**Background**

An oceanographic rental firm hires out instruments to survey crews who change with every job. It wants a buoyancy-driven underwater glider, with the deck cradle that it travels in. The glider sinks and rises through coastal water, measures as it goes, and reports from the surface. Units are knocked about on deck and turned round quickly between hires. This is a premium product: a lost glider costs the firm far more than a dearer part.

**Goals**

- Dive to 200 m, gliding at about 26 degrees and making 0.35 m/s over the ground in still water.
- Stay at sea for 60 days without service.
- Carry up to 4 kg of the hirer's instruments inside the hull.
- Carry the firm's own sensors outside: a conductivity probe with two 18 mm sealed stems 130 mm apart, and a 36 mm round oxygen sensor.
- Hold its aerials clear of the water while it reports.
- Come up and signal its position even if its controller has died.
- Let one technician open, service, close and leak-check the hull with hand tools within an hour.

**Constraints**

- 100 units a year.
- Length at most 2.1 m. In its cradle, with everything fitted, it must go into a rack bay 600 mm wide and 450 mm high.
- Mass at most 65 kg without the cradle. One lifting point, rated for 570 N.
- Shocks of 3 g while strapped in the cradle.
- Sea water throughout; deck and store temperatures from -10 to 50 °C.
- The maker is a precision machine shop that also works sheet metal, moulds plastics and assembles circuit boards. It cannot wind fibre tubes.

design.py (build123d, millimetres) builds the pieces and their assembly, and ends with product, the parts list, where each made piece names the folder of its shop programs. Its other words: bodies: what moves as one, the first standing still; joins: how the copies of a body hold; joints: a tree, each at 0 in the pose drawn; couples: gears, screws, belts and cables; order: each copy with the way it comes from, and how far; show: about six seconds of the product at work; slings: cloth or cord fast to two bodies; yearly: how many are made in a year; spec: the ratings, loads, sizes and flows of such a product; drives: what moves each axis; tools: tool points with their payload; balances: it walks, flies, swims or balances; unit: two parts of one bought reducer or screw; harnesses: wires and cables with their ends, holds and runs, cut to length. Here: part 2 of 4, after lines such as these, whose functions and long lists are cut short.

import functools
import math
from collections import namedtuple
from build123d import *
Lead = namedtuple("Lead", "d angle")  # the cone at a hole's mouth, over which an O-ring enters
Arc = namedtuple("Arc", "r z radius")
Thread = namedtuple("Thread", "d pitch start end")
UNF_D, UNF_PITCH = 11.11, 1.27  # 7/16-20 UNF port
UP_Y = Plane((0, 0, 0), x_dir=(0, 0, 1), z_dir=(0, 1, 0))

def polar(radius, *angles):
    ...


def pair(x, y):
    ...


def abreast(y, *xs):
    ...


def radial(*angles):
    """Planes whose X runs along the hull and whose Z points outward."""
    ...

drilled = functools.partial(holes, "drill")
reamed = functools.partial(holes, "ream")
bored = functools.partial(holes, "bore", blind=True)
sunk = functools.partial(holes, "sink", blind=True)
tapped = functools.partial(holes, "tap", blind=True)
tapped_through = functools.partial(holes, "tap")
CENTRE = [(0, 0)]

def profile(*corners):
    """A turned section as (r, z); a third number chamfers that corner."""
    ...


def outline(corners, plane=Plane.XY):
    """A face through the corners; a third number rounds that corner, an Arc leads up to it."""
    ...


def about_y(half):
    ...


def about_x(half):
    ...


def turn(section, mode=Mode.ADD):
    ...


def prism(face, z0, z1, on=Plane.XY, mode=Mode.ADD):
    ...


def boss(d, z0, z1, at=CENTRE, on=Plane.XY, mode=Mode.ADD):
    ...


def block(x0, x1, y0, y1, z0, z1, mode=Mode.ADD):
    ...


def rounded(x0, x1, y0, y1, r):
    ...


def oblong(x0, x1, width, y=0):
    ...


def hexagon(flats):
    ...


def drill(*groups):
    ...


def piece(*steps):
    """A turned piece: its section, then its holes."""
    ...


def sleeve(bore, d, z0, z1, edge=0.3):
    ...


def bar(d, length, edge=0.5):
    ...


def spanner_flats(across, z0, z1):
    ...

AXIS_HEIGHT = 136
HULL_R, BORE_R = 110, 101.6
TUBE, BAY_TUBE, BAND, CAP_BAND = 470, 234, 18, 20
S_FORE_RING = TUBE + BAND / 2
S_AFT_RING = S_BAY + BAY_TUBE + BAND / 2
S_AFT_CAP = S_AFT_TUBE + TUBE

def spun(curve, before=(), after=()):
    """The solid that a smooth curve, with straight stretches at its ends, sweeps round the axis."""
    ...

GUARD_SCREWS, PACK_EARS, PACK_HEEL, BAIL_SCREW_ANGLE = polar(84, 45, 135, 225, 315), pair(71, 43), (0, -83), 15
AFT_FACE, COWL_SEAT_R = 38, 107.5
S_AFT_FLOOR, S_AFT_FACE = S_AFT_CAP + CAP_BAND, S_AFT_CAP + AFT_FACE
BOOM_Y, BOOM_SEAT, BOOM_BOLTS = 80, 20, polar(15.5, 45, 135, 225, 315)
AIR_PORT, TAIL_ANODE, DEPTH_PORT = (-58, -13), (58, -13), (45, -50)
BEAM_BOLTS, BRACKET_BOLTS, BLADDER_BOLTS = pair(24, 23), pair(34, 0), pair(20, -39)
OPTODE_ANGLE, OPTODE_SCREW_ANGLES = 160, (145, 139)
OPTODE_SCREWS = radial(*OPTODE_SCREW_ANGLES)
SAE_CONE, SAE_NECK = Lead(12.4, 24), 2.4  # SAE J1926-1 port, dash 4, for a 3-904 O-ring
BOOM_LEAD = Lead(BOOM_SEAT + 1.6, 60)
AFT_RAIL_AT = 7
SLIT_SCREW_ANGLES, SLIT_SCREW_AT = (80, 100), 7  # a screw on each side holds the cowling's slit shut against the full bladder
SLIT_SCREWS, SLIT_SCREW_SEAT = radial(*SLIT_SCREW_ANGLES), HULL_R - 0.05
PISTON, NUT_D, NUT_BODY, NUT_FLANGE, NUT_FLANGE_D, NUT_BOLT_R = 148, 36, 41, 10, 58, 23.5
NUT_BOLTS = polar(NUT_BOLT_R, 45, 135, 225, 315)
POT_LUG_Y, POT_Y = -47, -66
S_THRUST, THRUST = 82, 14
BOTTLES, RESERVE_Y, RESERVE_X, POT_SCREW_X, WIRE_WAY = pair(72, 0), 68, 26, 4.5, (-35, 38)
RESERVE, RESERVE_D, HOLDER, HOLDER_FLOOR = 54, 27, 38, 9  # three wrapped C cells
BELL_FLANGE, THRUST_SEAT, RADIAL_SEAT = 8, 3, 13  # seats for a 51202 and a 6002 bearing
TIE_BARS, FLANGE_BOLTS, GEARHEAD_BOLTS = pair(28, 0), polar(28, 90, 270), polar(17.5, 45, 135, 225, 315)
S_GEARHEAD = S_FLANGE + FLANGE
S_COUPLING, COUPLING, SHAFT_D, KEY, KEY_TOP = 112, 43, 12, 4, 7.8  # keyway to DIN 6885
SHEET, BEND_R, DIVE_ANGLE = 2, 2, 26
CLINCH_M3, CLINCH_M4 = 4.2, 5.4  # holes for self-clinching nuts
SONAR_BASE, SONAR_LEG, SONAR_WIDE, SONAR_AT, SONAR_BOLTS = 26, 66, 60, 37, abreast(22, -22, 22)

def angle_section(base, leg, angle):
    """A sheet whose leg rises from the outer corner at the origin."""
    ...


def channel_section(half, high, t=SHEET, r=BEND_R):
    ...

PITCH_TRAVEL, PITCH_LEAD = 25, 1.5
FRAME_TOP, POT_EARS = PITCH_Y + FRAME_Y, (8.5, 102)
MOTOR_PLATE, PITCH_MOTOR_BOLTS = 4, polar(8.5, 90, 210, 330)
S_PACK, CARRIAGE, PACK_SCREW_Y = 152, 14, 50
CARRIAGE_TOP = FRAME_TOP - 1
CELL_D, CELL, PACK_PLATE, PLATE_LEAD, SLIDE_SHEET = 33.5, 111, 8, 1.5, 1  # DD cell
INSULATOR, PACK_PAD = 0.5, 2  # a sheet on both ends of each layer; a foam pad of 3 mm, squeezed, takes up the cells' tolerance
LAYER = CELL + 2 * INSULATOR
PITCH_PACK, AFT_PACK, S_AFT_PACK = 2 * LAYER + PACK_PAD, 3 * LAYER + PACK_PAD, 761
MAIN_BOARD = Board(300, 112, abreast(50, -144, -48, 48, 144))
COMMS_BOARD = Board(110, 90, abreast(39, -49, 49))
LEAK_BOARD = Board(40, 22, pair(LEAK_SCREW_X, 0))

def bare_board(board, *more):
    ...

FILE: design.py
def make_leak_board():
    return bare_board(LEAK_BOARD)


SADDLE_Z = 96


def make_saddle_washer():
    with BuildPart() as part:
        turn(sleeve(16.5, 30, SADDLE_Z, HULL_R))
        boss(2 * BORE_R, -20, 20, on=Plane.YZ, mode=Mode.INTERSECT)
    return part.part


BAIL_D, BAIL_Y, BAIL_BEND_R, FOOT, FOOT_ANGLE, FOOT_WIDE = 18, 150, 27, 5, 21, 26  # 126 MPa when snatch doubles the lift
BAIL_END_Y, BAIL_HALF, BAIL_CORNER = HULL_R + 1, (S_AFT_RING - S_FORE_RING) / 2, 23
BAIL_PATH = about_y([(-BAIL_HALF, BAIL_END_Y), (-BAIL_HALF, BAIL_Y - BAIL_CORNER), (BAIL_CORNER - BAIL_HALF, BAIL_Y)])
FOOT_HOLES = [drilled(6.6, CENTRE, HULL_R + FOOT, HULL_R - 1, radial(90 - BAIL_SCREW_ANGLE, 90 + BAIL_SCREW_ANGLE)),
              drilled(BAIL_D + 0.1, CENTRE, HULL_R + FOOT, HULL_R - 1, UP_Y)]


def make_bail():
    with BuildPart() as part:
        with BuildLine(Plane.XZ):
            FilletPolyline(*BAIL_PATH, radius=BAIL_BEND_R)
        with BuildSketch(Plane((-BAIL_HALF, 0, BAIL_END_Y))):
            Circle(BAIL_D / 2)
        sweep()
    return part.part


def ring_sector(r0, r1, a0, a1):
    (p, q), (u, v) = polar(r1, a0, a1), polar(r0, a1, a0)
    return outline([p, Arc(*q, r1), u, Arc(*v, -r0)])


def make_bail_foot():
    with BuildPart() as part:
        prism(ring_sector(HULL_R, HULL_R + FOOT, 90 - FOOT_ANGLE, 90 + FOOT_ANGLE), -FOOT_WIDE / 2, FOOT_WIDE / 2)
        drill(*FOOT_HOLES)
    return part.part


# ---------------------------------------------------------------- wings
RAIL_HALF = (S_AFT_FLOOR - S_AFT_RING + BAND / 2) / 2
S_RAIL = S_AFT_FLOOR - RAIL_HALF
RAIL_Y, RAIL_PROUD, RAIL_EDGE, RAIL_SEAT, WING, WING_ROOT, WING_SLOT = 13, 20, 4, 8, 4, 4, 229
WING_SCREWS = [(x, 12) for x in (-130, 15, 130)]
WING_OUTLINE = [(-226, WING_ROOT, 2), (164, WING_ROOT, 2), (164, 90, 90), (14, 175, 180), (-226, 16, 4)]
WING_HOLES = drilled(5, WING_SCREWS, WING, 0)  # room for the acetal rail to grow and shrink along the wing
RAIL_OUTLINE = [(-RAIL_HALF, -RAIL_Y, 12), (RAIL_HALF, -RAIL_Y, 12), (RAIL_HALF, RAIL_Y, 12), (-RAIL_HALF, RAIL_Y, 12)]
RAIL_AFT = {"starboard": -1, "port": 1}  # the way of the tail along each rail's X
RAIL_FORE_BOLT, RAIL_AFT_BOLT = S_AFT_RING - S_RAIL, S_AFT_CAP + AFT_RAIL_AT - S_RAIL
RAIL_HOLES = {side: [drilled(5.5, [(way * RAIL_FORE_BOLT, 0)], RAIL_PROUD, -1), sunk(9.5, [(way * RAIL_FORE_BOLT, 0)], RAIL_PROUD, RAIL_SEAT)] for side, way in RAIL_AFT.items()}
# From -10 to 50 C a rail moves 1.6 each way along the tube. Its aft screw clamps only a bush, under whose flange the rail slides in a slot.
RAIL_SLIDE, BUSH_D, BUSH_FLANGE_D, BUSH_NECK, BUSH_PLAY = 2.2, 7, 12, 6.5, 0.1
RAIL_SLOTS = [(BUSH_FLANGE_D + 4 * BUSH_PLAY, BUSH_NECK - BUSH_PLAY), (BUSH_D + 2 * BUSH_PLAY, -1)]  # width and floor
RAIL_BUSH_SECTION = profile((2.65, 0), (BUSH_D / 2, 0, 0.1), (BUSH_D / 2, BUSH_NECK), (BUSH_FLANGE_D / 2, BUSH_NECK, 0.2), (BUSH_FLANGE_D / 2, RAIL_SEAT, 0.3), (2.65, RAIL_SEAT))
RAIL_WING_HOLES = {side: drilled(4.2, [(way * x, z) for x, z in WING_SCREWS], -RAIL_Y, 0, Plane.XZ) for side, way in RAIL_AFT.items()}
RAIL_WING_TAPS = {side: tapped_through(4, [(way * x, z) for x, z in WING_SCREWS], WING / 2 + 0.15, RAIL_Y, Plane.XZ) for side, way in RAIL_AFT.items()}
RAIL_POCKETS = sunk(10, [p for x in (30, 60, 100, 160, 200) for p in pair(x, 8)], RAIL_Y, RAIL_Y - 8, Plane.XZ)  # for trim weights


def make_wing():
    with BuildPart() as part:
        extrude(outline(WING_OUTLINE), WING)
        drill(WING_HOLES)
    return part.part


def make_wing_rail(side):
    with BuildPart() as part:
        prism(outline(RAIL_OUTLINE), -1, RAIL_PROUD)
        chamfer(part.edges().group_by(Axis.Z)[-1], RAIL_EDGE)
        boss(2 * HULL_R, -RAIL_HALF, RAIL_HALF, [(0, -HULL_R)], Plane.YZ, Mode.SUBTRACT)
        prism(oblong(-WING_SLOT, WING_SLOT, WING + 0.3), WING_ROOT - 0.2, RAIL_PROUD, mode=Mode.SUBTRACT)
        for d, floor in RAIL_SLOTS:
            prism(Pos(RAIL_AFT[side] * RAIL_AFT_BOLT, 0) * oblong(-RAIL_SLIDE - d / 2, RAIL_SLIDE + d / 2, d), floor, RAIL_PROUD, mode=Mode.SUBTRACT)
        drill(*RAIL_HOLES[side], RAIL_WING_HOLES[side], RAIL_WING_TAPS[side], RAIL_POCKETS)
    return part.part


def make_rail_bush():
    return piece(RAIL_BUSH_SECTION)


# ---------------------------------------------------------------- electronics tray and tie rod
S_TRAY, TRAY, TRAY_Y, TRAY_HALF, TRAY_LIP = 770, 458, 14, 60, 16
MAIN_X, COMMS_X, MODEM_X, COMPASS_X, FRONT_BLOCK_X, REAR_BLOCK_X = 155, 367, 150, 265, 30, 360
AIR_PUMP_AT, VALVE_AT, CATALYST_AT = (382, 36), (371, -34), (410, -50)
FRONT_BLOCK, REAR_BLOCK, BLOCK_HALF, BLOCK_UNDER = 40, 20, 15, 10
FRONT_BLOCK_BOLTS, REAR_BLOCK_BOLTS = abreast(10.5, -14, 14), abreast(10.5, 0)
MODEM_BOLTS, COMPASS_BOLTS, UNIT_BOLTS = abreast(29, -55, 55), abreast(12, 0), pair(12, 0)
BRACKET, BRACKET_HALF, BRACKET_TOP_BOLTS = 26, 44, abreast(18, -20, -9)


def shifted(points, x, y=0):
    return [(px + x, py + y) for px, py in points]


TRAY_MAIN_HOLES = drilled(CLINCH_M3, shifted(MAIN_BOARD.holes, MAIN_X), SHEET, 0)
TRAY_COMMS_HOLES = drilled(CLINCH_M3, shifted(COMMS_BOARD.holes, COMMS_X), SHEET, 0)
TRAY_CLINCH_HOLES = drilled(CLINCH_M4, shifted(FRONT_BLOCK_BOLTS, FRONT_BLOCK_X) + shifted(REAR_BLOCK_BOLTS, REAR_BLOCK_X), SHEET, 0)
TRAY_BRACKET_HOLES = drilled(4.5, shifted(BRACKET_TOP_BOLTS, S_AFT_FLOOR - S_TRAY), SHEET, 0)
TRAY_TOP_UNITS = drilled(3.4, shifted(MODEM_BOLTS, MODEM_X) + shifted(COMPASS_BOLTS, COMPASS_X), 0, SHEET)
TRAY_UNDER_UNITS = drilled(3.4, [*shifted(UNIT_BOLTS, *AIR_PUMP_AT), *shifted(UNIT_BOLTS, *VALVE_AT), CATALYST_AT], SHEET, 0)
TRAY_WINDOW = drilled(20, [(FRONT_BLOCK_X, -32)], SHEET, 0)
BRACKET_TAPS = tapped(4, BRACKET_TOP_BOLTS, TRAY_Y, TRAY_Y - 10)
HEAD_ROOM = 18
BRACKET_HOLES = [sunk(20, CENTRE, 0, -HEAD_ROOM, Plane.YZ), drilled(12.5, CENTRE, 0, -BRACKET, Plane.YZ), drilled(6.6, BRACKET_BOLTS, 0, -BRACKET, Plane.YZ)]
BRACKET_VENT = drilled(6, [(-HEAD_ROOM / 2, 0)], -TRAY_Y, -9)  # the vacuum is drawn through it


def make_tray():
    with BuildPart() as part:
        prism(channel_section(TRAY_HALF, TRAY_LIP), 0, TRAY, Plane.YZ)
        drill(TRAY_MAIN_HOLES, TRAY_COMMS_HOLES, TRAY_CLINCH_HOLES, TRAY_BRACKET_HOLES, TRAY_TOP_UNITS, TRAY_UNDER_UNITS, TRAY_WINDOW,
              drilled(4, [(x, TRAY_LIP - 5) for x in range(20, TRAY - 10, 20)], -TRAY_HALF, TRAY_HALF, Plane.XZ))  # for cable ties
    return part.part


def make_tray_bracket():
    with BuildPart() as part:
        prism(rounded(-BRACKET, 0, -BRACKET_HALF, BRACKET_HALF, 2), -TRAY_Y, TRAY_Y)
        drill(BRACKET_TAPS, BRACKET_VENT, *BRACKET_HOLES)
    return part.part


# The rod is tightened to 1.7 N m, 1.1 kN. Its head pulls on the bracket and so on the aft cap; the collars stand clear of the tray's blocks.
ROD_D, ROD_BORE, S_ROD, ROD_WASHER, SHANK, PIN_D, COLLAR = 12, 8, 450, 1, 24, 3, 12
ROD = S_AFT_FLOOR - HEAD_ROOM + ROD_WASHER - S_ROD
COLLARS = (S_TRAY + FRONT_BLOCK_X + FRONT_BLOCK / 2 + COLLAR / 2 + 1.5, S_TRAY + REAR_BLOCK_X - REAR_BLOCK / 2 - COLLAR / 2 - 1.5)
END_PINS = (S_ROD + SHANK / 2, S_ROD + ROD - SHANK / 2)
ROD_PIN_HOLES = reamed(PIN_D, [(s - S_ROD, 0) for s in (*END_PINS, *COLLARS)], ROD_D / 2, -ROD_D / 2, radial(0))
STUD_THREAD, SHANK_R = Thread(8, 1.25, -54, -20), ROD_BORE / 2 - 0.1
ROD_STUD_SECTION = profile((0, STUD_THREAD.start), (4, STUD_THREAD.start, 1), (4, -16), (ROD_D / 2, -12), (ROD_D / 2, 0), (SHANK_R, 0), (SHANK_R, SHANK, 0.5), (0, SHANK))
ROD_HEAD, ROD_SOCKET = 12, 4.8  # for a 3/16 inch hexagon key
ROD_HEAD_SECTION = profile((ROD_SOCKET / 2, -SHANK), (SHANK_R, -SHANK, 0.5), (SHANK_R, 0), (9, 0, 0.5), (9, ROD_HEAD, 0.5), (ROD_SOCKET / 2, ROD_HEAD))
STUD_PIN_HOLE, HEAD_PIN_HOLE = [reamed(PIN_D, [(side * SHANK / 2, 0)], SHANK_R, -SHANK_R, radial(0)) for side in (1, -1)]
COLLAR_SECTION, COLLAR_PIN_HOLE = sleeve(ROD_D + 0.1, 18, -COLLAR / 2, COLLAR / 2), reamed(PIN_D, CENTRE, 9, -9, radial(0))


def block_holes(length, bolts):
    return [drilled(4.5, bolts, TRAY_Y, -BLOCK_UNDER), drilled(ROD_D + 0.2, CENTRE, length / 2, -length / 2, Plane.YZ)]


def rod_block(length, bolts):
    with BuildPart() as part:
        prism(rounded(-length / 2, length / 2, -BLOCK_HALF, BLOCK_HALF, 1), -BLOCK_UNDER, TRAY_Y)
        drill(*block_holes(length, bolts))
    return part.part


def make_front_rod_block():
    return rod_block(FRONT_BLOCK, FRONT_BLOCK_BOLTS)


def make_rear_rod_block():
    return rod_block(REAR_BLOCK, REAR_BLOCK_BOLTS)


def make_tie_rod():
    return piece([(ROD_BORE / 2, 0), (ROD_D / 2, 0), (ROD_D / 2, ROD), (ROD_BORE / 2, ROD)], ROD_PIN_HOLES)


def make_rod_stud():
    return piece(ROD_STUD_SECTION, STUD_PIN_HOLE)


def make_rod_head():
    with BuildPart() as part:
        turn(ROD_HEAD_SECTION)
        prism(hexagon(ROD_SOCKET), -SHANK, ROD_HEAD, mode=Mode.SUBTRACT)
        drill(HEAD_PIN_HOLE)
    return part.part


def make_rod_collar():
    return piece(COLLAR_SECTION, COLLAR_PIN_HOLE)


PLUG_THREAD, PLUG_HEAD, PLUG_FLATS = Thread(UNF_D, UNF_PITCH, -14, -4), 11, 14
VACUUM_PLUG_SECTION = profile((0, PLUG_THREAD.start), (UNF_D / 2, PLUG_THREAD.start, 1), (UNF_D / 2, PLUG_THREAD.end), (4.7, PLUG_THREAD.end), (4.7, -1.1),
                              (UNF_D / 2, -1.1), (UNF_D / 2, 0), (9, 0), (9, PLUG_HEAD), (0, PLUG_HEAD))
PLUG_SOCKET = 5
PLUG_SOCKET_HOLE = drilled(ROD_SOCKET - 0.1, CENTRE, PLUG_HEAD, PLUG_HEAD - PLUG_SOCKET - 2, blind=True)
# Backed out four turns, the plug vents the hull into a cup of 19 x 25 on the cap; a key through the cup screws it home under the vacuum.
PLUG_BORE, PLUG_VENT = drilled(3.5, CENTRE, PLUG_THREAD.start, -1.2, blind=True), drilled(2, [(-2.6, 0)], UNF_D / 2, -UNF_D / 2, radial(0))


def make_vacuum_plug():
    with BuildPart() as part:
        turn(VACUUM_PLUG_SECTION)
        boss(20, 3, PLUG_HEAD, mode=Mode.SUBTRACT)
        prism(hexagon(PLUG_FLATS), 3, PLUG_HEAD)
        drill(PLUG_SOCKET_HOLE, PLUG_BORE, PLUG_VENT)
        prism(hexagon(ROD_SOCKET), PLUG_HEAD - PLUG_SOCKET, PLUG_HEAD, mode=Mode.SUBTRACT)
    return part.part


# ---------------------------------------------------------------- tail
S_FIN, S_TAIL, BOOM_D = 1375, 1540, 22
BOOM, BOOM_BORE, BOOM_FLANGE, SEAL_W, SEAL_DEPTH = S_FIN - S_AFT_FACE, 14, 5, 2.1, 1.2  # grooves for 1.5 mm O-rings
BOOM_SEALS = (-8, BOOM + 12)
BOOM_SOCKET, BOOM_SHOULDER = 22, BOOM - 0.5  # the sea presses the floor of the fin's socket onto the boom's end; the shoulder stands clear


def seal_groove(r, seat_d, mid):
    return [(r, mid - SEAL_W / 2), (seat_d / 2 - SEAL_DEPTH, mid - SEAL_W / 2), (seat_d / 2 - SEAL_DEPTH, mid + SEAL_W / 2), (r, mid + SEAL_W / 2)]


BOOM_END_R = BOOM_SEAT / 2 - 0.03
BOOM_SECTION = profile((BOOM_BORE / 2, -16), (BOOM_END_R, -16, 0.7), *seal_groove(BOOM_END_R, BOOM_SEAT, BOOM_SEALS[0]), (BOOM_END_R, 0), (20, 0, 0.5),
                       (20, BOOM_FLANGE, 0.5), (BOOM_D / 2, BOOM_FLANGE, 0.8), (BOOM_D / 2, BOOM_SHOULDER), (BOOM_END_R, BOOM_SHOULDER),
                       *seal_groove(BOOM_END_R, BOOM_SEAT, BOOM_SEALS[1]), (BOOM_END_R, BOOM + BOOM_SOCKET, 0.7), (BOOM_BORE / 2, BOOM + BOOM_SOCKET))
BOOM_HOLES = drilled(4.3, BOOM_BOLTS, 0, BOOM_FLANGE)
BEAM, BEAM_HALF, BEAM_UNDER, BEAM_TOP, BEAM_FOOT, BEAM_FOOT_TOP = 274, 14, 13.5, 23.5, 11, 33
S_WEIGHT_TUBE, WEIGHT_Y, WEIGHT_TUBE_R, S_POWER, POWER_Y = 1436, -6, 21, 1503, BEAM_TOP + 8
FIN_FOOT_BOLTS, WEIGHT_TUBE_BOLTS, POWER_BOLTS = [(35, 0), (49, 0)], [(18, 0), (31, 0)], abreast(9, 6)
BEAM_HOLES = [drilled(5.5, shifted(FIN_FOOT_BOLTS, BOOM), BEAM_TOP, BEAM_UNDER),
              drilled(4.5, shifted(WEIGHT_TUBE_BOLTS, S_WEIGHT_TUBE - S_AFT_FACE), BEAM_TOP, BEAM_UNDER)]
BEAM_POWER_TAPS = tapped_through(3, shifted(POWER_BOLTS, S_POWER - S_AFT_FACE), BEAM_TOP, BEAM_UNDER)
BEAM_FOOT_HOLES = drilled(6.6, BEAM_BOLTS, 0, BEAM_FOOT, Plane.YZ)


def make_boom():
    return piece(BOOM_SECTION, BOOM_HOLES)


def make_tail_beam():
    with BuildPart() as part:
        prism(outline(about_x([(0, 32, 1), (BEAM_FOOT, 32, 2), (BEAM_FOOT, BEAM_HALF, 4.5), (BEAM, BEAM_HALF, 4)])), BEAM_UNDER, BEAM_FOOT_TOP)
        block(BEAM_FOOT + 25, BEAM, -BEAM_HALF, BEAM_HALF, BEAM_TOP, BEAM_FOOT_TOP, Mode.SUBTRACT)
        drill(*BEAM_HOLES, BEAM_POWER_TAPS, BEAM_FOOT_HOLES)
    return part.part


WEIGHT_TUBE, SPRING_SEAT, SPRING, SPRING_D, SPRING_WIRE, RELEASE_SEAT, S_COWL_SCREWS = S_TAIL - S_WEIGHT_TUBE, 6, 24, 26, 1.6, 20, 1531
WEIGHT_TUBE_SECTION = profile((RELEASE_SEAT / 2, 0, 0.3), (WEIGHT_TUBE_R, 0, 0.5), (WEIGHT_TUBE_R, WEIGHT_TUBE, 1), (14.3, WEIGHT_TUBE, 1), (14.3, SPRING_SEAT),
                              (RELEASE_SEAT / 2, SPRING_SEAT))
WEIGHT_TUBE_FLAT = BEAM_UNDER - WEIGHT_Y
WEIGHT_TUBE_TAPS = tapped_through(4, WEIGHT_TUBE_BOLTS, WEIGHT_TUBE_FLAT, 13, UP_Y)
# The weight hangs against its spring on 4 mm of bare Inconel wire, potted into two plastic bushes. Made positive, the wire corrodes through
# in a few minutes, and the weight leaves with the aft bush.
BURN_AT, BURN_BARE, BURN_D = 18, 4, 0.8
WEIGHT_SEA_PORTS = drilled(10, [(BURN_AT, 0)], WEIGHT_TUBE_R, 13, radial(0, 180))
WEIGHT_COWL_TAPS = tapped_through(4, [(S_COWL_SCREWS - S_WEIGHT_TUBE, 0)], WEIGHT_TUBE_R, 13, radial(0, 180))
S_DROP, DROP, DROP_R = S_WEIGHT_TUBE + SPRING_SEAT + SPRING, 104, 14
DROP_WEIGHT_SECTION = profile((0, 0), (DROP_R, 0, 0.5), (DROP_R, DROP - 12), Arc(2, DROP, 12), (0, DROP))
DROP_WEIGHT_TAP = tapped(6, CENTRE, 0, 12)


def make_weight_tube():
    with BuildPart() as part:
        turn(WEIGHT_TUBE_SECTION)
        block(-WEIGHT_TUBE_R, WEIGHT_TUBE_R, WEIGHT_TUBE_FLAT, WEIGHT_TUBE_R, 0, WEIGHT_TUBE, Mode.SUBTRACT)
        drill(WEIGHT_TUBE_TAPS, WEIGHT_SEA_PORTS, WEIGHT_COWL_TAPS, WEIGHT_BLADDER_TAP)
    return part.part


def make_drop_weight():
    return piece(DROP_WEIGHT_SECTION, DROP_WEIGHT_TAP)


def make_weight_spring():
    """100 mm long when free: it presses with 37 N and follows the weight to the tube's mouth."""
    return piece([(SPRING_D / 2 - SPRING_WIRE, 0), (SPRING_D / 2, 0), (SPRING_D / 2, SPRING), (SPRING_D / 2 - SPRING_WIRE, SPRING)])


S_STROBE, STROBE_MOUNT, STROBE_Y = 1354, 20, 102
STROBE_MOUNT_BORE = drilled(BOOM_D + 0.1, [(0, BOOM_Y)], STROBE_MOUNT / 2, -STROBE_MOUNT / 2)
STROBE_TAP = tapped_through(5, CENTRE, STROBE_Y, BOOM_Y + 9, UP_Y)
STROBE_SET_TAP = tapped_through(4, CENTRE, BOOM_Y - 20, BOOM_Y - 10, UP_Y)


def make_strobe_mount():
    with BuildPart() as part:
        prism(rounded(-15, 15, BOOM_Y - 20, STROBE_Y, 5), -STROBE_MOUNT / 2, STROBE_MOUNT / 2)
        drill(STROBE_MOUNT_BORE, STROBE_TAP, STROBE_SET_TAP)
    return part.part


OPTODE_D, OPTODE_R, OPTODE_FOOT = 36, 130, 5
OPTODE_AT = polar(OPTODE_R, OPTODE_ANGLE)
OPTODE_BACK = OPTODE_R + OPTODE_D / 2
OPTODE_INSERT_HOLE = drilled(5.6, CENTRE, OPTODE_BACK + 9, OPTODE_BACK - 1, radial(OPTODE_ANGLE))


def make_optode_bracket():
    with BuildPart() as part:
        with BuildSketch():
            add(ring_sector(HULL_R, HULL_R + OPTODE_FOOT, 135, OPTODE_ANGLE + 8))
            with Locations(*OPTODE_AT):
                Circle(OPTODE_D / 2 + 4)
                Circle(OPTODE_D / 2 + 0.1, mode=Mode.SUBTRACT)
            Circle(HULL_R, mode=Mode.SUBTRACT)
        extrude(amount=BAND / 2, both=True)
        boss(11, OPTODE_BACK + 1, OPTODE_BACK + 9, on=radial(OPTODE_ANGLE)[0])
        drill(OPTODE_INSERT_HOLE, drilled(4.5, CENTRE, HULL_R + OPTODE_FOOT, HULL_R - 1, OPTODE_SCREWS))
    return part.part


COWL, COWL_WALL, COWL_TIP, COWL_TAB = S_TAIL - S_AFT_FLOOR, 1.6, 16, WEIGHT_TUBE_R + 0.05
COWL_CURVE = [(HULL_R, 0), (108.5, 40), (103, 95), (82, 190), (52, 270), (40, COWL - COWL_TIP)]
COWL_SLOT = about_x([(0, 1), (72, 1), (72, 7, 4), (102, 7, 4), (112, 19, 10), (150, 19, 40), (200, 27, 120), (280, 16, 40), (COWL, 16)])
CABLE_WAY, CABLE_WAY_HALF, CABLE_WAY_LEAN = 56, 9.5, 3.5  # for the optode's cable; its edges lean where the mould's halves shut
CABLE_WAY_OUTLINE = about_x([(0, CABLE_WAY_HALF), (CABLE_WAY, CABLE_WAY_HALF - CABLE_WAY * math.tan(math.radians(CABLE_WAY_LEAN)), 5)])
COWL_SIDES = [Plane(Pos(0, WEIGHT_Y, 0) * p.location) for p in radial(0, 180)]
COWL_HOLES = [drilled(8.5, [(S_COWL_SCREWS - S_AFT_FLOOR, 0)], 40, 27.5, COWL_SIDES),
              drilled(4.5, [(S_COWL_SCREWS - S_AFT_FLOOR, 0)], COWL_TAB + COWL_WALL + 1, WEIGHT_TUBE_R, COWL_SIDES),
              drilled(4.5, [(SLIT_SCREW_AT, 0)], HULL_R, COWL_SEAT_R, SLIT_SCREWS),
              drilled(6, [(40, 0)], HULL_R, 104, radial(270))]  # drain


def cable_way():
    with BuildPart() as part:
        prism(outline(CABLE_WAY_OUTLINE), 95, HULL_R + 5, radial(OPTODE_ANGLE)[0])
    return part.part


def cowl_forms():
    """The outer form, and the room inside with its openings and two tabs for the screws."""
    outer, way = spun(COWL_CURVE, after=[(30, COWL)]), cable_way()
    room = spun([(r - COWL_WALL, z) for r, z in COWL_CURVE], after=[(29, COWL - COWL_WALL)])
    with BuildPart() as inner:
        add(room)
        for x, y in pair(COWL_TAB + COWL_WALL / 2, WEIGHT_Y):
            tab = Pos(x, y, COWL - COWL_WALL) * rounded(-0.87, 0.87, -6, 6, 0.4)
            extrude(tab, COWL_WALL - COWL_TIP, taper=0.6, mode=Mode.SUBTRACT)
        boss(2 * WEIGHT_TUBE_R + 0.4, COWL - COWL_WALL, COWL, [(0, WEIGHT_Y)])
        add(way)
    return outer, inner.part


def cowl_slot():
    with BuildPart() as part:
        prism(outline(COWL_SLOT), 6, HULL_R + 30, UP_Y)
    return part.part


def make_cowling():
    """Slit along the top, so that it springs over the fin."""
    (outer, inner), slot = cowl_forms(), cowl_slot()
    with BuildPart() as part:
        add(outer)
        add([inner, slot], mode=Mode.SUBTRACT)
        drill(*COWL_HOLES)
    return part.part


# ---------------------------------------------------------------- air bladder; X aft from the cap's face, Z down
# It is drawn full, as at the surface, with 1.4 litres. Its flat upper skin lies against the hanger, a smooth plate that keeps it from beam, release,
# anode and cables; its lower skin follows the cowling. The hull's vacuum sucks it flat for the dive.
FILM, DISH, DISH_GAP, DISH_DRAFT, DISH_R = 1, 80, 4, 4, 5
HANGER_Y, HANGER_LEG, HANGER_HALF = WEIGHT_Y - WEIGHT_TUBE_R, 19, 28
BLADDER_Y = HANGER_Y - SHEET - FILM
DISH_MOUTH = about_x([(12, -91, 32), (85, -87, 300), (175, -65, 300), (250, -31, 22)])
BLADDER_RIM = [(6, 100, 6), (86, 94, 300), (177, 72, 300), (254, 37, 30), (268, 14, 10)]
BLADDER_FRONT_BOLTS, BLADDER_REAR_BOLT, STEM_AT = abreast(92, 13), (261, 0), (72, -AIR_PORT[0])
BLADDER_HOLES, STEM_HOLE = drilled(4.5, [*BLADDER_FRONT_BOLTS, BLADDER_REAR_BOLT], FILM, 0), drilled(8, [STEM_AT], FILM, 0)
WEIGHT_BLADDER_TAP = tapped_through(4, [(S_AFT_FACE + BLADDER_REAR_BOLT[0] - S_WEIGHT_TUBE, 0)], WEIGHT_TUBE_R, 13, radial(270))
HANGER_PLAN = Plane.XY.rotated((0, 0, 180))
HANGER_HOLES = drilled(CLINCH_M4, BLADDER_FRONT_BOLTS, SHEET, 0, HANGER_PLAN)


def dish(grown):
    """The room inside the lower skin, grown all round."""
    belly = spun([(r - COWL_WALL - DISH_GAP - FILM + grown, z) for r, z in COWL_CURVE])
    with BuildPart() as part:
        with BuildSketch():
            add(outline(DISH_MOUTH))
            if grown:
                offset(amount=grown)
        extrude(amount=DISH, taper=DISH_DRAFT)
        add(Pos(S_AFT_FLOOR - S_AFT_FACE, 0, BLADDER_Y) * Rot(0, 90, 0) * belly, mode=Mode.INTERSECT)
        creases = [e for e in part.edges() if e.geom_type not in (GeomType.LINE, GeomType.CIRCLE) and e.bounding_box().min.Z > FILM]
        fillet(creases, DISH_R + grown)
    return part.part


def make_upper_bladder_skin():
    with BuildPart() as part:
        extrude(outline(about_x(BLADDER_RIM)), FILM)
        drill(BLADDER_HOLES, STEM_HOLE)
    return part.part


def make_lower_bladder_skin():
    outer, inner = dish(FILM), dish(0)
    with BuildPart() as part:
        extrude(outline(about_x(BLADDER_RIM)), FILM)
        add(outer)
        add(inner, mode=Mode.SUBTRACT)
        drill(BLADDER_HOLES)
    return part.part


def make_bladder_hanger():
    """Its leg points down the cap, away from the vacuum port."""
    with BuildPart() as part:
        prism(angle_section(BLADDER_RIM[0][0], HANGER_LEG, 90), -HANGER_HALF, HANGER_HALF, Plane.XZ)
        prism(outline(about_x(BLADDER_RIM)), 0, SHEET, HANGER_PLAN)
        drill(HANGER_HOLES, drilled(4.5, [BLADDER_REAR_BOLT], SHEET, 0, HANGER_PLAN), drilled(22, [STEM_AT], SHEET, 0, HANGER_PLAN),
              drilled(4.5, [(x, HANGER_Y - y) for x, y in BLADDER_BOLTS], 0, -SHEET, Plane.YZ))
    return part.part


# ---------------------------------------------------------------- fin, in the plan frame from the nose of its base
POD, POD_UNDER, POD_TOP, POD_EDGE, POD_BILGE, PLINTH, HINGE_X = 170, 60, 106, 5, 3, 50, 115
POD_OUTLINE = [(0, -14), Arc(62, -23, 218), Arc(POD, -6, 352), (POD, 6), Arc(62, 23, 352), Arc(0, 14, 218)]
PLINTH_OUTLINE = about_x([(14, 10, 6), (40, 18, 30), (98, 18, 30), (136, 10, 6)])
CHAMBER, CHAMBER_W, CHAMBER_LOW, CHAMBER_STEP, CHAMBER_ROOF = (33, 123), 15, 64, 94, 92
SOLE_BOLTS, COAX_X, COAX_WAY = [(22, 0), (131, 0), *abreast(13, 48, 92)], 70, 8
# The pressure hull ends in the base, at the aerial leads' penetrator and the rudder's gland. The mast floods, and stands on two tenons.
FEED_SEAT, FEED_FLANGE_D, FEED_FLANGE, FEED_SEAL = 12, 15, 2, POD_TOP - 6
MAST_TENONS, MAST_TENON_W, MAST_TENON = [(34, 58), (82, 98)], 10, 16
MAST_BOLTS = [(sum(ends) / 2, POD_TOP + MAST_TENON / 2) for ends in MAST_TENONS]
GLAND_SEAT, GLAND_UNDER, GLAND_TOP, GLAND_THREAD = 18, 90, 112, Thread(20, 1, 99, 104)
POD_SOLE_TAPS = tapped(3, SOLE_BOLTS, PLINTH, PLINTH + 8)
POD_MAST_TAPS = tapped_through(4, MAST_BOLTS, MAST_TENON_W / 2, -MAST_TENON_W / 2, Plane.XZ)
POD_FEED_SEAT = reamed(FEED_SEAT, [(COAX_X, 0)], POD_TOP, CHAMBER_ROOF, lead=Lead(FEED_SEAT + 1.2, 60))
POD_MOTOR_WAY = drilled(14, [(HINGE_X, 0)], POD_TOP, CHAMBER_LOW)
POD_GLAND_SEAT = bored(GLAND_SEAT, [(HINGE_X, 0)], GLAND_THREAD.start - 2, GLAND_UNDER - 2, lead=Lead(GLAND_SEAT + 0.8, 30))

POD_GLAND_CORE = sunk(GLAND_THREAD.d - GLAND_THREAD.pitch, [(HINGE_X, 0)], POD_TOP, GLAND_THREAD.start - 2)
POD_GLAND_TAP = tapped_through(GLAND_THREAD.d, [(HINGE_X, 0)], POD_TOP, GLAND_THREAD.start - 0.5, pitch=GLAND_THREAD.pitch)
POD_BOOM_HOLES = [drilled(BOOM_BORE, [(0, BOOM_Y)], 0, CHAMBER[0] + CHAMBER_W / 2, Plane.YZ),
                  bored(BOOM_SEAT, [(0, BOOM_Y)], 0, BOOM_SOCKET, Plane.YZ, lead=BOOM_LEAD)]
SOLE_TOP, SOLE = PLINTH, 5
# The plate's spigot enters the chamber and holds its walls apart against the sea
SOLE_SPIGOT, SOLE_SPIGOT_W, SOLE_SPIGOT_HIGH, SOLE_SPIGOT_LEAD = (CHAMBER[0] + 1, CHAMBER_STEP), CHAMBER_W - 0.06, 3, 0.5
WELL, WELL_WALL, WELL_FLOOR = (101, CHAMBER[1]), 3.5, BEAM_TOP + 4  # for the rudder motor's tail and its leads; it stands on the beam
SOLE_HOLES, SOLE_FOOT_TAPS = drilled(3.4, SOLE_BOLTS, SOLE_TOP - SOLE, SOLE_TOP), tapped(5, FIN_FOOT_BOLTS, BEAM_TOP, BEAM_TOP + 12)
Track = namedtuple("Track", "start end radius")
TRACK_W, TRACK_DEPTH = 2, 1.15  # face groove for a 1.5 mm O-ring
SOLE_TRACK = Track(CHAMBER[0] + CHAMBER_W / 2, CHAMBER[1] - CHAMBER_W / 2, 9.5)


def racetrack(track, grown=0):
    r = track.radius + grown
    return oblong(track.start - r, track.end + r, 2 * r)


def track_groove(track, top):
    prism(Face(racetrack(track, TRACK_W / 2).outer_wire(), [racetrack(track, -TRACK_W / 2).outer_wire()]), top - TRACK_DEPTH, top, mode=Mode.SUBTRACT)


def make_fin_base():
    with BuildPart() as part:
        prism(outline(POD_OUTLINE), POD_UNDER, POD_TOP)
        fillet(part.edges().group_by(Axis.Z)[-1].filter_by(GeomType.CIRCLE), POD_EDGE)
        fillet(part.edges().group_by(Axis.Z)[0].filter_by(GeomType.CIRCLE), POD_BILGE)
        prism(outline(PLINTH_OUTLINE), PLINTH, POD_UNDER)
        prism(oblong(*CHAMBER, CHAMBER_W), PLINTH, CHAMBER_LOW, mode=Mode.SUBTRACT)
        prism(oblong(CHAMBER[0], CHAMBER_STEP, CHAMBER_W), CHAMBER_LOW, CHAMBER_ROOF, mode=Mode.SUBTRACT)
        for ends in MAST_TENONS:
            prism(oblong(*ends, MAST_TENON_W), POD_TOP, POD_TOP + MAST_TENON)
        drill(POD_SOLE_TAPS, POD_MAST_TAPS, POD_FEED_SEAT, POD_MOTOR_WAY, POD_GLAND_CORE, POD_GLAND_SEAT, POD_GLAND_TAP, *POD_BOOM_HOLES)
    return part.part


def make_fin_plate():
    with BuildPart() as part:
        prism(outline(PLINTH_OUTLINE), SOLE_TOP - SOLE, SOLE_TOP)
        prism(oblong(*SOLE_SPIGOT, SOLE_SPIGOT_W), SOLE_TOP, SOLE_TOP + SOLE_SPIGOT_HIGH)
        chamfer(part.edges().group_by(Axis.Z)[-1], SOLE_SPIGOT_LEAD)
        prism(oblong(FIN_FOOT_BOLTS[0][0] - 7, FIN_FOOT_BOLTS[1][0] + 7, 14), BEAM_TOP, SOLE_TOP - SOLE)
        prism(oblong(WELL[0] - WELL_WALL, WELL[1] + WELL_WALL, CHAMBER_W + 2 * WELL_WALL), BEAM_TOP, SOLE_TOP - SOLE)
        prism(oblong(*WELL, CHAMBER_W), WELL_FLOOR, SOLE_TOP, mode=Mode.SUBTRACT)
        track_groove(SOLE_TRACK, SOLE_TOP)
        drill(SOLE_HOLES, SOLE_FOOT_TAPS)
    return part.part


MAST_FOOT, MAST_TOP, MAST_NOSE, MAST_SWEEP, MAST_TAIL, RUDDER_R = POD_TOP, 206, 16, 34, 103.5, 9
HEAD_SEAM, HEAD_TOP, HEAD_FLOOR, HEAD_ROOF, TENON = 222, 240, 212, 233, (62, 92)
PEG_D, PEG_X, PEG_SWING = 6, 14, 30  # the rudder's stop, against which it also finds its middle
MAST_SEAT, SLACK_ROOM, SLACK_Z = 8, (58, 97), (MAST_FOOT + 24, MAST_TOP - 6)  # the leads' slack lets the mast lift off and free the rudder
MAST_HOLES = drilled(4.2, MAST_BOLTS, MAST_SEAT, -12, Plane.XZ)
MAST_VENTS = drilled(3, [(COAX_X, MAST_FOOT + 5), (COAX_X, SLACK_Z[1] - 2)], 12, -12, Plane.XZ)


def mast_section(nose):
    return outline([(MAST_TAIL, -RUDDER_R, 1), (MAST_TAIL, RUDDER_R, 1), (nose + 24, 11, 60), (nose, 4, 4.5), (nose, -4, 4.5), (nose + 24, -11, 60)])


def make_mast():
    with BuildPart() as part:
        loft([Plane.XY.offset(MAST_FOOT) * mast_section(MAST_NOSE), Plane.XY.offset(MAST_TOP) * mast_section(MAST_NOSE + MAST_SWEEP)], ruled=True)
        prism(oblong(*TENON, 13), MAST_TOP, MAST_TOP + 4)
        for x0, x1 in MAST_TENONS:
            prism(oblong(x0 - 0.15, x1 + 0.15, MAST_TENON_W + 0.3), MAST_FOOT, MAST_FOOT + MAST_TENON + 0.5, mode=Mode.SUBTRACT)
        prism(oblong(*SLACK_ROOM, COAX_WAY + 1), *SLACK_Z, mode=Mode.SUBTRACT)
        drill(drilled(COAX_WAY, [(COAX_X, 0)], MAST_TOP + 4, MAST_FOOT), sunk(FEED_FLANGE_D + 0.6, [(COAX_X, 0)], MAST_FOOT, MAST_FOOT + FEED_FLANGE),
              MAST_HOLES, sunk(8.2, MAST_BOLTS, 12, MAST_SEAT, Plane.XZ), MAST_VENTS)
    return part.part


def head_section(z, inset):
    return outline(about_x([(40 + inset, 8 - inset / 3, 3), (62, 20 - inset, 10), (134, 20 - inset, 10), (160 - inset, 8 - inset / 3, 3)]), Plane.XY.offset(z))


def antenna_room(grown=0):
    return rounded(63 - grown, 133 + grown, -11.5 - grown, 11.5 + grown, 4 + grown)


def make_antenna_tray():
    with BuildPart() as part:
        loft([head_section(MAST_TOP, 7), head_section(HEAD_SEAM, 0)], ruled=True)
        prism(antenna_room(2), HEAD_SEAM, HEAD_SEAM + 3)
        prism(antenna_room(), HEAD_FLOOR, HEAD_SEAM + 3, mode=Mode.SUBTRACT)
        prism(oblong(TENON[0] - 0.15, TENON[1] + 0.15, 13.3), MAST_TOP, MAST_TOP + 4.2, mode=Mode.SUBTRACT)
        with BuildSketch(Plane.XY.offset(MAST_TOP)):
            SlotArc(Edge.make_three_point_arc(*shifted(polar(PEG_X, -PEG_SWING, 0, PEG_SWING), HINGE_X)), PEG_D + 1)
        extrude(amount=3.2, mode=Mode.SUBTRACT)
        drill(drilled(COAX_WAY, [(COAX_X, 0)], HEAD_FLOOR, MAST_TOP), sunk(6.2, [(HINGE_X, 0)], MAST_TOP, MAST_TOP + 4))
    return part.part


def make_radome():
    with BuildPart() as part:
        loft([head_section(HEAD_SEAM, 0), head_section(HEAD_TOP, 6)], ruled=True)
        prism(antenna_room(2.2), HEAD_SEAM, HEAD_SEAM + 3.2, mode=Mode.SUBTRACT)
        prism(antenna_room(), HEAD_SEAM, HEAD_ROOF, mode=Mode.SUBTRACT)
    return part.part


RUDDER_UNDER, RUDDER_TOP, RUDDER_CHORD = GLAND_TOP + 1, MAST_TOP - 1, 38
STOCK_D, STOCK_UNDER, STOCK_HUB, STOCK_TOP, STOCK_PIN_Z, STOCK_SEAL, GLAND_SEAL = 6, 95, 102.5, 130, 122, 107.5, 92.5
STOCK_R = STOCK_D / 2 - 0.025
RUDDER_HOLES = [reamed(STOCK_D, CENTRE, RUDDER_UNDER, STOCK_TOP + 1, blind=True), reamed(4, CENTRE, RUDDER_TOP, RUDDER_TOP - 11, blind=True),
                drilled(2.2, [(STOCK_PIN_Z, 0)], RUDDER_R, -RUDDER_R, UP_Y), sunk(12.5, CENTRE, RUDDER_UNDER, RUDDER_UNDER + 1.5)]
# Sea pressure pushes the stock inward with up to 70 N, which a DIN 6799 clip passes through a thrust washer to the gland.
CLIP_GROOVE = (GLAND_TOP + 1, GLAND_TOP + 1.75)
STOCK_SECTION = profile((0, STOCK_UNDER), (4.3, STOCK_UNDER, 0.3), (4.3, STOCK_HUB, 0.3), (STOCK_R, STOCK_HUB), (STOCK_R, STOCK_SEAL - 0.7), (2.2, STOCK_SEAL - 0.7),
                        (2.2, STOCK_SEAL + 0.7), (STOCK_R, STOCK_SEAL + 0.7), (STOCK_R, CLIP_GROOVE[0]), (2.5, CLIP_GROOVE[0]), (2.5, CLIP_GROOVE[1]),
                        (STOCK_R, CLIP_GROOVE[1]), (STOCK_R, STOCK_TOP, 0.6), (0, STOCK_TOP))
STOCK_BORE = reamed(3, CENTRE, STOCK_UNDER, STOCK_UNDER + 6.2, blind=True)
STOCK_SET_TAP, STOCK_PIN_HOLE = tapped_through(2.5, [(STOCK_UNDER + 3.2, 0)], 4.3, 0.8, radial(0)), reamed(2, [(STOCK_PIN_Z, 0)], 3, -3, UP_Y)
GLAND_END_R, GLAND_FLATS = GLAND_SEAT / 2 - 0.04, 19
GLAND_BORE = reamed(STOCK_D, CENTRE, STOCK_HUB + 0.5, GLAND_TOP, lead=Lead(STOCK_D + 1, 60))
GLAND_SECTION = profile((4.6, GLAND_UNDER), (GLAND_END_R, GLAND_UNDER, 0.4), *seal_groove(GLAND_END_R, GLAND_SEAT, GLAND_SEAL), (GLAND_END_R, GLAND_THREAD.start),
                        (10, GLAND_THREAD.start, 0.7), (10, GLAND_THREAD.end), (9.3, GLAND_THREAD.end), (9.3, POD_TOP), (11, POD_TOP), (11, GLAND_TOP, 0.5),
                        (STOCK_D / 2, GLAND_TOP), (STOCK_D / 2, STOCK_HUB + 0.5), (4.6, STOCK_HUB + 0.5))
GLAND_MOTOR_TAP = tapped_through(10, CENTRE, GLAND_UNDER, GLAND_UNDER + 6, pitch=0.75)


def make_rudder():
    with BuildPart() as part:
        prism(outline([Arc(0, -RUDDER_R, RUDDER_R), (RUDDER_CHORD, -1), (RUDDER_CHORD, 1), (0, RUDDER_R), Arc(-RUDDER_R, 0, RUDDER_R)]), RUDDER_UNDER, RUDDER_TOP)
        boss(PEG_D, RUDDER_TOP, MAST_TOP + 2.5, [(PEG_X, 0)])
        drill(*RUDDER_HOLES)
    return part.part


def make_rudder_stock():
    return piece(STOCK_SECTION, STOCK_BORE, STOCK_SET_TAP, STOCK_PIN_HOLE)


def make_rudder_gland():
    with BuildPart() as part:
        turn(GLAND_SECTION)
        spanner_flats(GLAND_FLATS, POD_TOP + 1.5, GLAND_TOP)
        drill(GLAND_BORE, GLAND_MOTOR_TAP)
    return part.part


# ---------------------------------------------------------------- deck cradle, in the plan frame from the deck
S_CRADLE, CRADLE_HALF, CRADLE_HIGH, CRADLE_SHEET, CRADLE_BEND_R, RAMP, RAMP_LOW = -270, 68, 39, 3, 4, 120, 20
CRADLE, S_REAR_SLEEPER = 1370, 1060
CRADLE_EDGE = 0.3  # breaks the cut edges that a hand meets
SLEEPER, SLEEPER_WIDE, SLEEPER_HALF, S_STRAP, STRAP, STRAP_WIDE, STUD_X = 6, 40, 156, 42, 3, 25, 143
# With its feet screwed down on the blocks, the strap squeezes its foam liner by a third.
STRAP_FOAM, STRAP_R, STRAP_BEND_R = 5, HULL_R + 3.3, 3
SKID, SKID_WIDE, SKID_HIGH, SKID_AHEAD = 260, 25, 20, 20
SKID_TAP = tapped_through(10, CENTRE, SKID_HIGH, 0)
STRAP_FOOT_Y, STRAP_HOLE = SLEEPER + SKID_HIGH - AXIS_HEIGHT, 11


def bent_channel():
    with BuildPart() as part:
        prism(channel_section(CRADLE_HALF, CRADLE_HIGH, CRADLE_SHEET, CRADLE_BEND_R), 0, CRADLE, Plane.YZ)
        prism(outline([(0, RAMP_LOW), (RAMP, CRADLE_HIGH), (0, CRADLE_HIGH)]), -CRADLE_HALF, CRADLE_HALF, Plane.XZ, Mode.SUBTRACT)
    return part.part


def make_cradle_channel():
    bent = bent_channel()
    with BuildPart() as part:
        add(bent)
        bend_lines = part.edges().filter_by(Axis.X).filter_by_position(Axis.Z, 0, RAMP_LOW)
        chamfer([e for e in part.edges() - bend_lines if e.length > 2 * CRADLE_SHEET], CRADLE_EDGE)
    return part.part


def make_sleeper():
    with BuildPart() as part:
        block(-SLEEPER_WIDE / 2, SLEEPER_WIDE / 2, -SLEEPER_HALF, SLEEPER_HALF, 0, SLEEPER)
        chamfer(part.edges().filter_by(Plane.XY), CRADLE_EDGE)
    return part.part


def make_strap_block():
    with BuildPart() as part:
        block(-SKID_AHEAD, SKID - SKID_AHEAD, -SKID_WIDE / 2, SKID_WIDE / 2, 0, SKID_HIGH)
        drill(SKID_TAP)
    return part.part


def make_strap():
    out, foot = STRAP_R + STRAP, STRAP_FOOT_Y
    section = [(SLEEPER_HALF, foot), (SLEEPER_HALF, foot + STRAP), (out, foot + STRAP, STRAP_BEND_R), (out, 0), Arc(0, out, out), Arc(-out, 0, out),
               (-out, foot + STRAP, STRAP_BEND_R), (-SLEEPER_HALF, foot + STRAP), (-SLEEPER_HALF, foot), (-STRAP_R, foot, STRAP_BEND_R + STRAP), (-STRAP_R, 0),
               Arc(0, STRAP_R, -STRAP_R), Arc(STRAP_R, 0, -STRAP_R), (STRAP_R, foot, STRAP_BEND_R + STRAP)]
    with BuildPart() as part:
        prism(outline(section), -STRAP_WIDE / 2, STRAP_WIDE / 2)
        across = part.edges().filter_by(Axis.Z).group_by(Axis.X)
        chamfer([*part.edges().filter_by(Plane.XY), *across[0], *across[-1]], CRADLE_EDGE)
        drill(drilled(STRAP_HOLE, abreast(STUD_X, 0), foot + STRAP, foot, UP_Y))
    return part.part


# ---------------------------------------------------------------- standard parts
CAP_HEADS = {2: (3.8, 1.5), 2.5: (4.5, 2), 3: (5.5, 2.5), 4: (7, 3), 5: (8.5, 4), 6: (10, 5), 8: (13, 6)}
BUTTON_HEADS = {3: (5.7, 1.65, 2), 4: (7.6, 2.2, 2.5), 5: (9.5, 2.75, 3), 6: (10.5, 3.3, 4)}


@functools.cache
def cap_screw(d, length):
    head, key = CAP_HEADS[d]
    with BuildPart() as part:
        turn(profile((0, -length), (d / 2, -length, 0.1 * d), (d / 2, 0), (head / 2, 0), (head / 2, d, 0.1 * d), (0, d)))
        prism(hexagon(key), 0.45 * d, d, mode=Mode.SUBTRACT)
    return part.part


@functools.cache
def button_screw(d, length):
    head, high, key = BUTTON_HEADS[d]
    with BuildPart() as part:
        turn(profile((0, -length), (d / 2, -length, 0.1 * d), (d / 2, 0), (head / 2, 0), (head / 2, 0.15 * high), Arc(0.42 * d, high, d), (0, high)))
        prism(hexagon(key), 0.4 * high, high, mode=Mode.SUBTRACT)
    return part.part


def countersunk_screw(d, length):
    with BuildPart() as part:
        turn(profile((0, -length), (d / 2, -length, 0.1 * d), (d / 2, -0.62 * d), (1.12 * d, 0), (0, 0)))
        prism(hexagon(4), -3, 0, mode=Mode.SUBTRACT)
    return part.part


@functools.cache
def stud(d, length):
    return piece(profile((0, -length), (d / 2, -length, 0.1 * d), (d / 2, 0), (0, 0)))


@functools.cache
def dowel(d, length):
    return piece(bar(d, length, 0.1 * d))


@functools.cache
def ring(bore, d, length):
    return piece([(bore / 2, 0), (d / 2, 0), (d / 2, length), (bore / 2, length)])


@functools.cache
def o_ring(bore, cord):
    with BuildPart() as part:
        Torus((bore + cord) / 2, cord / 2)
    return part.part


@functools.cache
def nut(d, flats, high):
    with BuildPart() as part:
        extrude(hexagon(flats), high)
        boss(d, 0, high, mode=Mode.SUBTRACT)
    return part.part


@functools.cache
def lock_nut(d, flats, high, over_all):
    with BuildPart() as part:
        extrude(hexagon(flats), high)
        turn([(0, high), (0.47 * flats, high), (0.4 * flats, over_all), (0, over_all)])
        boss(d, 0, over_all, mode=Mode.SUBTRACT)
    return part.part


@functools.cache
def clinch_nut(d, shank, across, high):
    return piece([(d / 2, -0.9), (shank / 2, -0.9), (shank / 2, 0), (across / 2, 0), (across / 2, high), (d / 2, high)])


@functools.cache
def insert(d, length):
    return piece([(d / 2, -length), (d / 2 + 0.5, -length), (d / 2 + 0.5, 0), (d / 2, 0)])


def e_clip(groove, d, thick):
    with BuildPart() as part:
        boss(d, 0, thick)
        boss(groove, 0, thick, mode=Mode.SUBTRACT)
        block(0, d, -0.42 * groove, 0.42 * groove, 0, thick, Mode.SUBTRACT)
    return part.part


def laid_o_ring(track, cord):
    with BuildPart() as part:
        with BuildSketch(Plane.YZ.offset(track.start)):
            with Locations((-track.radius, 0)):
                Circle(cord / 2)
        sweep(path=racetrack(track).outer_wire())
    return part.part


@functools.cache
def board_post(high):
    with BuildPart() as part:
        extrude(hexagon(5.5), high)
        boss(3, -5, 0)
        boss(3, high - 7, high, mode=Mode.SUBTRACT)
    return part.part


def make_wing_nut():
    with BuildPart() as part:
        turn([(0, 0), (10, 0), (8, 13), (0, 13)])
        prism(outline(about_y([(8, 4.6), (25, 23), (17, 26), (7, 12)])), -2, 2, Plane.XZ)
        boss(10, 0, 26, mode=Mode.SUBTRACT)
    return part.part


def make_star_knob():
    with BuildPart() as part:
        turn(profile((5, 0), (10, 0), (10, 16), (24, 18, 1), (24, 29, 2), (0, 31), (0, 22), (5, 22)))
        boss(22, 15, 32, polar(26, *range(0, 360, 72)), mode=Mode.SUBTRACT)
    return part.part


def parallel_key(length):
    with BuildPart() as part:
        prism(oblong(-length / 2, length / 2, KEY), SHAFT_D / 2 - 2.5, SHAFT_D / 2 + 1.5, radial(0)[0])
    return part.part


# ---------------------------------------------------------------- bought units
S_SCREW_TIP, S_THRUST_BEARING, S_LOCK_NUT = -72, S_THRUST + THRUST_SEAT - 12, S_THRUST + RADIAL_SEAT + 9
S_SCREW_KEY, S_GEAR_KEY, GEARHEAD, MOTOR, BRAKE = S_COUPLING + 8, S_COUPLING + 29, 70, 71, 36
SCREW_KEY, GEAR_KEY = 12, 20


def key_seat(z, length):
    prism(oblong(z - length / 2, z + length / 2, KEY), SHAFT_D / 2 - 2.5, SHAFT_D, radial(0)[0], Mode.SUBTRACT)


def make_ball_screw():
    with BuildPart() as part:
        turn(profile((0, S_SCREW_TIP), (10, S_SCREW_TIP, 1), (10, S_THRUST_BEARING - 5), (12, S_THRUST_BEARING - 5), (12, S_THRUST_BEARING), (7.5, S_THRUST_BEARING),
                     (7.5, S_COUPLING - 0.3, 0.5), (SHAFT_D / 2 - 0.01, S_COUPLING - 0.3), (SHAFT_D / 2 - 0.01, S_COUPLING + 16, 0.5), (0, S_COUPLING + 16)))
        key_seat(S_SCREW_KEY, SCREW_KEY)
    return part.part


def make_ball_nut():
    return piece(profile((10.05, -NUT_BODY), (NUT_D / 2, -NUT_BODY, 1), (NUT_D / 2, 0), (NUT_FLANGE_D / 2, 0), (NUT_FLANGE_D / 2, NUT_FLANGE), (10.05, NUT_FLANGE)),
                 drilled(6.6, NUT_BOLTS + polar(NUT_BOLT_R, 90, 270), NUT_FLANGE, 0))  # flange to DIN 69051


GEARHEAD_TAPS = tapped(4, GEARHEAD_BOLTS, 0, 9)


def make_gearhead():
    return piece(profile((6.05, -2), (14, -2), (14, 0), (21, 0, 0.5), (21, GEARHEAD, 1), (4.05, GEARHEAD), (4.05, 58), (14.05, 58), (14.05, 15), (6.05, 15)), GEARHEAD_TAPS)


def make_gear_carrier():
    with BuildPart() as part:
        turn(profile((0, -29), (SHAFT_D / 2 - 0.01, -29, 0.5), (SHAFT_D / 2 - 0.01, 15.05), (14, 15.05), (14, 57.95), (4.05, 57.95), (4.05, 49), (0, 49)))
        key_seat(S_GEAR_KEY - S_GEARHEAD, GEAR_KEY)
    return part.part


def make_pump_motor():
    return piece(profile((4.05, 0), (17.5, 0), (17.5, MOTOR), (2.05, MOTOR), (2.05, MOTOR - 10), (13.5, MOTOR - 10), (13.5, 6), (4.05, 6)))


def make_pump_rotor():
    return piece([(0, -20), (4, -20), (4, 6.05), (13, 6.05), (13, MOTOR - 10.05), (2, MOTOR - 10.05), (2, MOTOR + 8), (13, MOTOR + 8), (13, MOTOR + 11), (0, MOTOR + 11)])


def make_pump_brake():
    return piece(profile((2.5, 0), (20, 0, 1), (20, BRAKE, 1), (0, BRAKE), (0, 11.2), (14, 11.2), (14, 7.8), (2.5, 7.8)))


PUMP_POT, PUMP_POT_TAPS, PUMP_WIPER_TAP = 114, tapped(3, pair(POT_SCREW_X, POT_Y), 0, -8), tapped_through(3, [(0, POT_LUG_Y)], 0, -6)


def make_pump_pot():
    with BuildPart() as part:
        prism(rounded(-9, 9, POT_Y - 8, POT_Y + 8, 2), -PUMP_POT, 0)
        block(-2.05, 2.05, POT_Y + 2, POT_Y + 8, 2 - PUMP_POT, -18, Mode.SUBTRACT)
        drill(PUMP_POT_TAPS)
    return part.part


def make_pump_wiper():
    with BuildPart() as part:
        block(-4, 4, POT_Y + 8.1, POT_LUG_Y + 4, -6, 0)
        block(-2, 2, POT_Y + 2.1, POT_Y + 9, -6, 0)
        drill(PUMP_WIPER_TAP)
    return part.part


PITCH_MOTOR, PITCH_MOTOR_TAPS = 74, tapped(2, PITCH_MOTOR_BOLTS, 0, 5)


def make_pitch_motor():
    return piece(profile((2.03, -2), (5.98, -2), (5.98, 0), (11, 0), (11, 34, 0.5), (10, 34), (10, 36), (11, 36, 0.5), (11, PITCH_MOTOR, 1), (0, PITCH_MOTOR), (0, 12.05), (2.03, 12.05)),
                 PITCH_MOTOR_TAPS)


def flatted_shaft(d, out, flat):
    """A gearmotor's output: 12 inside its case, with a flat of 0.5."""
    with BuildPart() as part:
        boss(d - 0.02, -out, 12)
        block(d / 2 - 0.5, d, -d, d, -out, flat - out, Mode.SUBTRACT)
    return part.part


def make_pitch_pot():
    with BuildPart() as part:
        block(-6, 6, FRAME_TOP, FRAME_TOP + 2, POT_EARS[0] - 4, POT_EARS[1] + 4)
        block(-6, 6, FRAME_TOP, FRAME_TOP + 8, POT_EARS[0] + 6, POT_EARS[1] - 6)
        block(-2.05, 2.05, FRAME_TOP, FRAME_TOP + 4, 17, 85, Mode.SUBTRACT)
        drill(drilled(2.8, [(z, 0) for z in POT_EARS], FRAME_TOP + 2, FRAME_TOP, UP_Y))
    return part.part


def make_pitch_wiper():
    with BuildPart() as part:
        block(-2, 2, FRAME_TOP, FRAME_TOP + 3.95, -4, 4)
        boss(2.95, CARRIAGE_TOP - 4, FRAME_TOP, on=UP_Y)
    return part.part


RUDDER_GEARHEAD, RUDDER_CAN, RUDDER_ENCODER = 31, 19, 7
RUDDER_MOTOR = RUDDER_GEARHEAD + RUDDER_CAN + RUDDER_ENCODER


def make_rudder_motor():
    """Its leads leave the middle of its end. It is screwed up into the seated gland from below, by the 17 mm that stand out of the base."""
    seams = [(r, z + dz) for z in (RUDDER_GEARHEAD, RUDDER_GEARHEAD + RUDDER_CAN) for r, dz in ((6.5, -0.3), (6.2, 0), (6.5, 0.3))]
    return piece(profile((1.53, -4), (5, -4), (5, 0), (6.5, 0), *seams, (6.5, RUDDER_MOTOR, 0.5), (0, RUDDER_MOTOR), (0, 12.05), (1.53, 12.05)))


def cell_block(cells, layers, dummies=()):
    """Welded layers of DD cells between insulating sheets, with a pad behind the last."""
    with BuildPart() as part:
        with BuildSketch(mode=Mode.PRIVATE) as film:
            with Locations(*cells):
                Circle(CELL_D / 2 + 0.65)
        boss(CELL_D, 0, layers * LAYER, cells)
        for k in range(layers + 1):
            prism(film.sketch, max(k * LAYER - INSULATOR, 0), k * LAYER + (INSULATOR if k < layers else PACK_PAD))
        if dummies:
            boss(CELL_D - 2, (layers - 1) * LAYER + INSULATOR, layers * LAYER + PACK_PAD, dummies, mode=Mode.SUBTRACT)
    return part.part


SKIVE = 8
S_SLIDE, SLIDE = S_PACK - PITCH_TRAVEL - SKIVE, PITCH_PACK + 2 * (PACK_PLATE + PITCH_TRAVEL + SKIVE)


def make_slide_sheet():
    """Its aft edge is skived, so that the pack does not catch on it."""
    with BuildPart() as part:
        extrude(ring_sector(BORE_R - SLIDE_SHEET, BORE_R, -170, -10), SLIDE)
        turn([(0, SLIDE - SKIVE), (BORE_R - SLIDE_SHEET - 0.1, SLIDE - SKIVE), (BORE_R - 0.1, SLIDE), (0, SLIDE)], Mode.SUBTRACT)
    return part.part


def make_reserve_pack():
    with BuildPart() as part:
        boss(RESERVE_D, 0, RESERVE, [(0, RESERVE_Y), *pair(RESERVE_X, RESERVE_Y)])
    return part.part


def make_bottle():
    return piece(profile((0, -68), (19, -68, 3), (19, 0, 4), (10, 0), (10, 14), (0, 14)))


def make_bottle_cap():
    return piece(profile((10, 0), (13, 0), (13, 14, 1), (0, 14), (0, 12), (10, 12)))


SONAR_HOLES = drilled(4.5, SONAR_BOLTS, 8, 0)


def make_altimeter():
    with BuildPart() as part:
        extrude(rounded(-27, 27, -27, 27, 5), 8)
        turn(bar(48, 32, 2))
        drill(SONAR_HOLES)
    return part.part


def port_fitting(stem, flats):
    """A 7/16-20 stud end to SAE J1926, with the neck for its O-ring."""
    extrude(hexagon(flats), 6)
    boss(9.2, -SAE_NECK, 0)
    boss(UNF_D, -stem, -SAE_NECK)


BULKHEAD_STEM, BULKHEAD_OUTLET, BULKHEAD_TOP, BULKHEAD_R = 26, 12, 17, 7
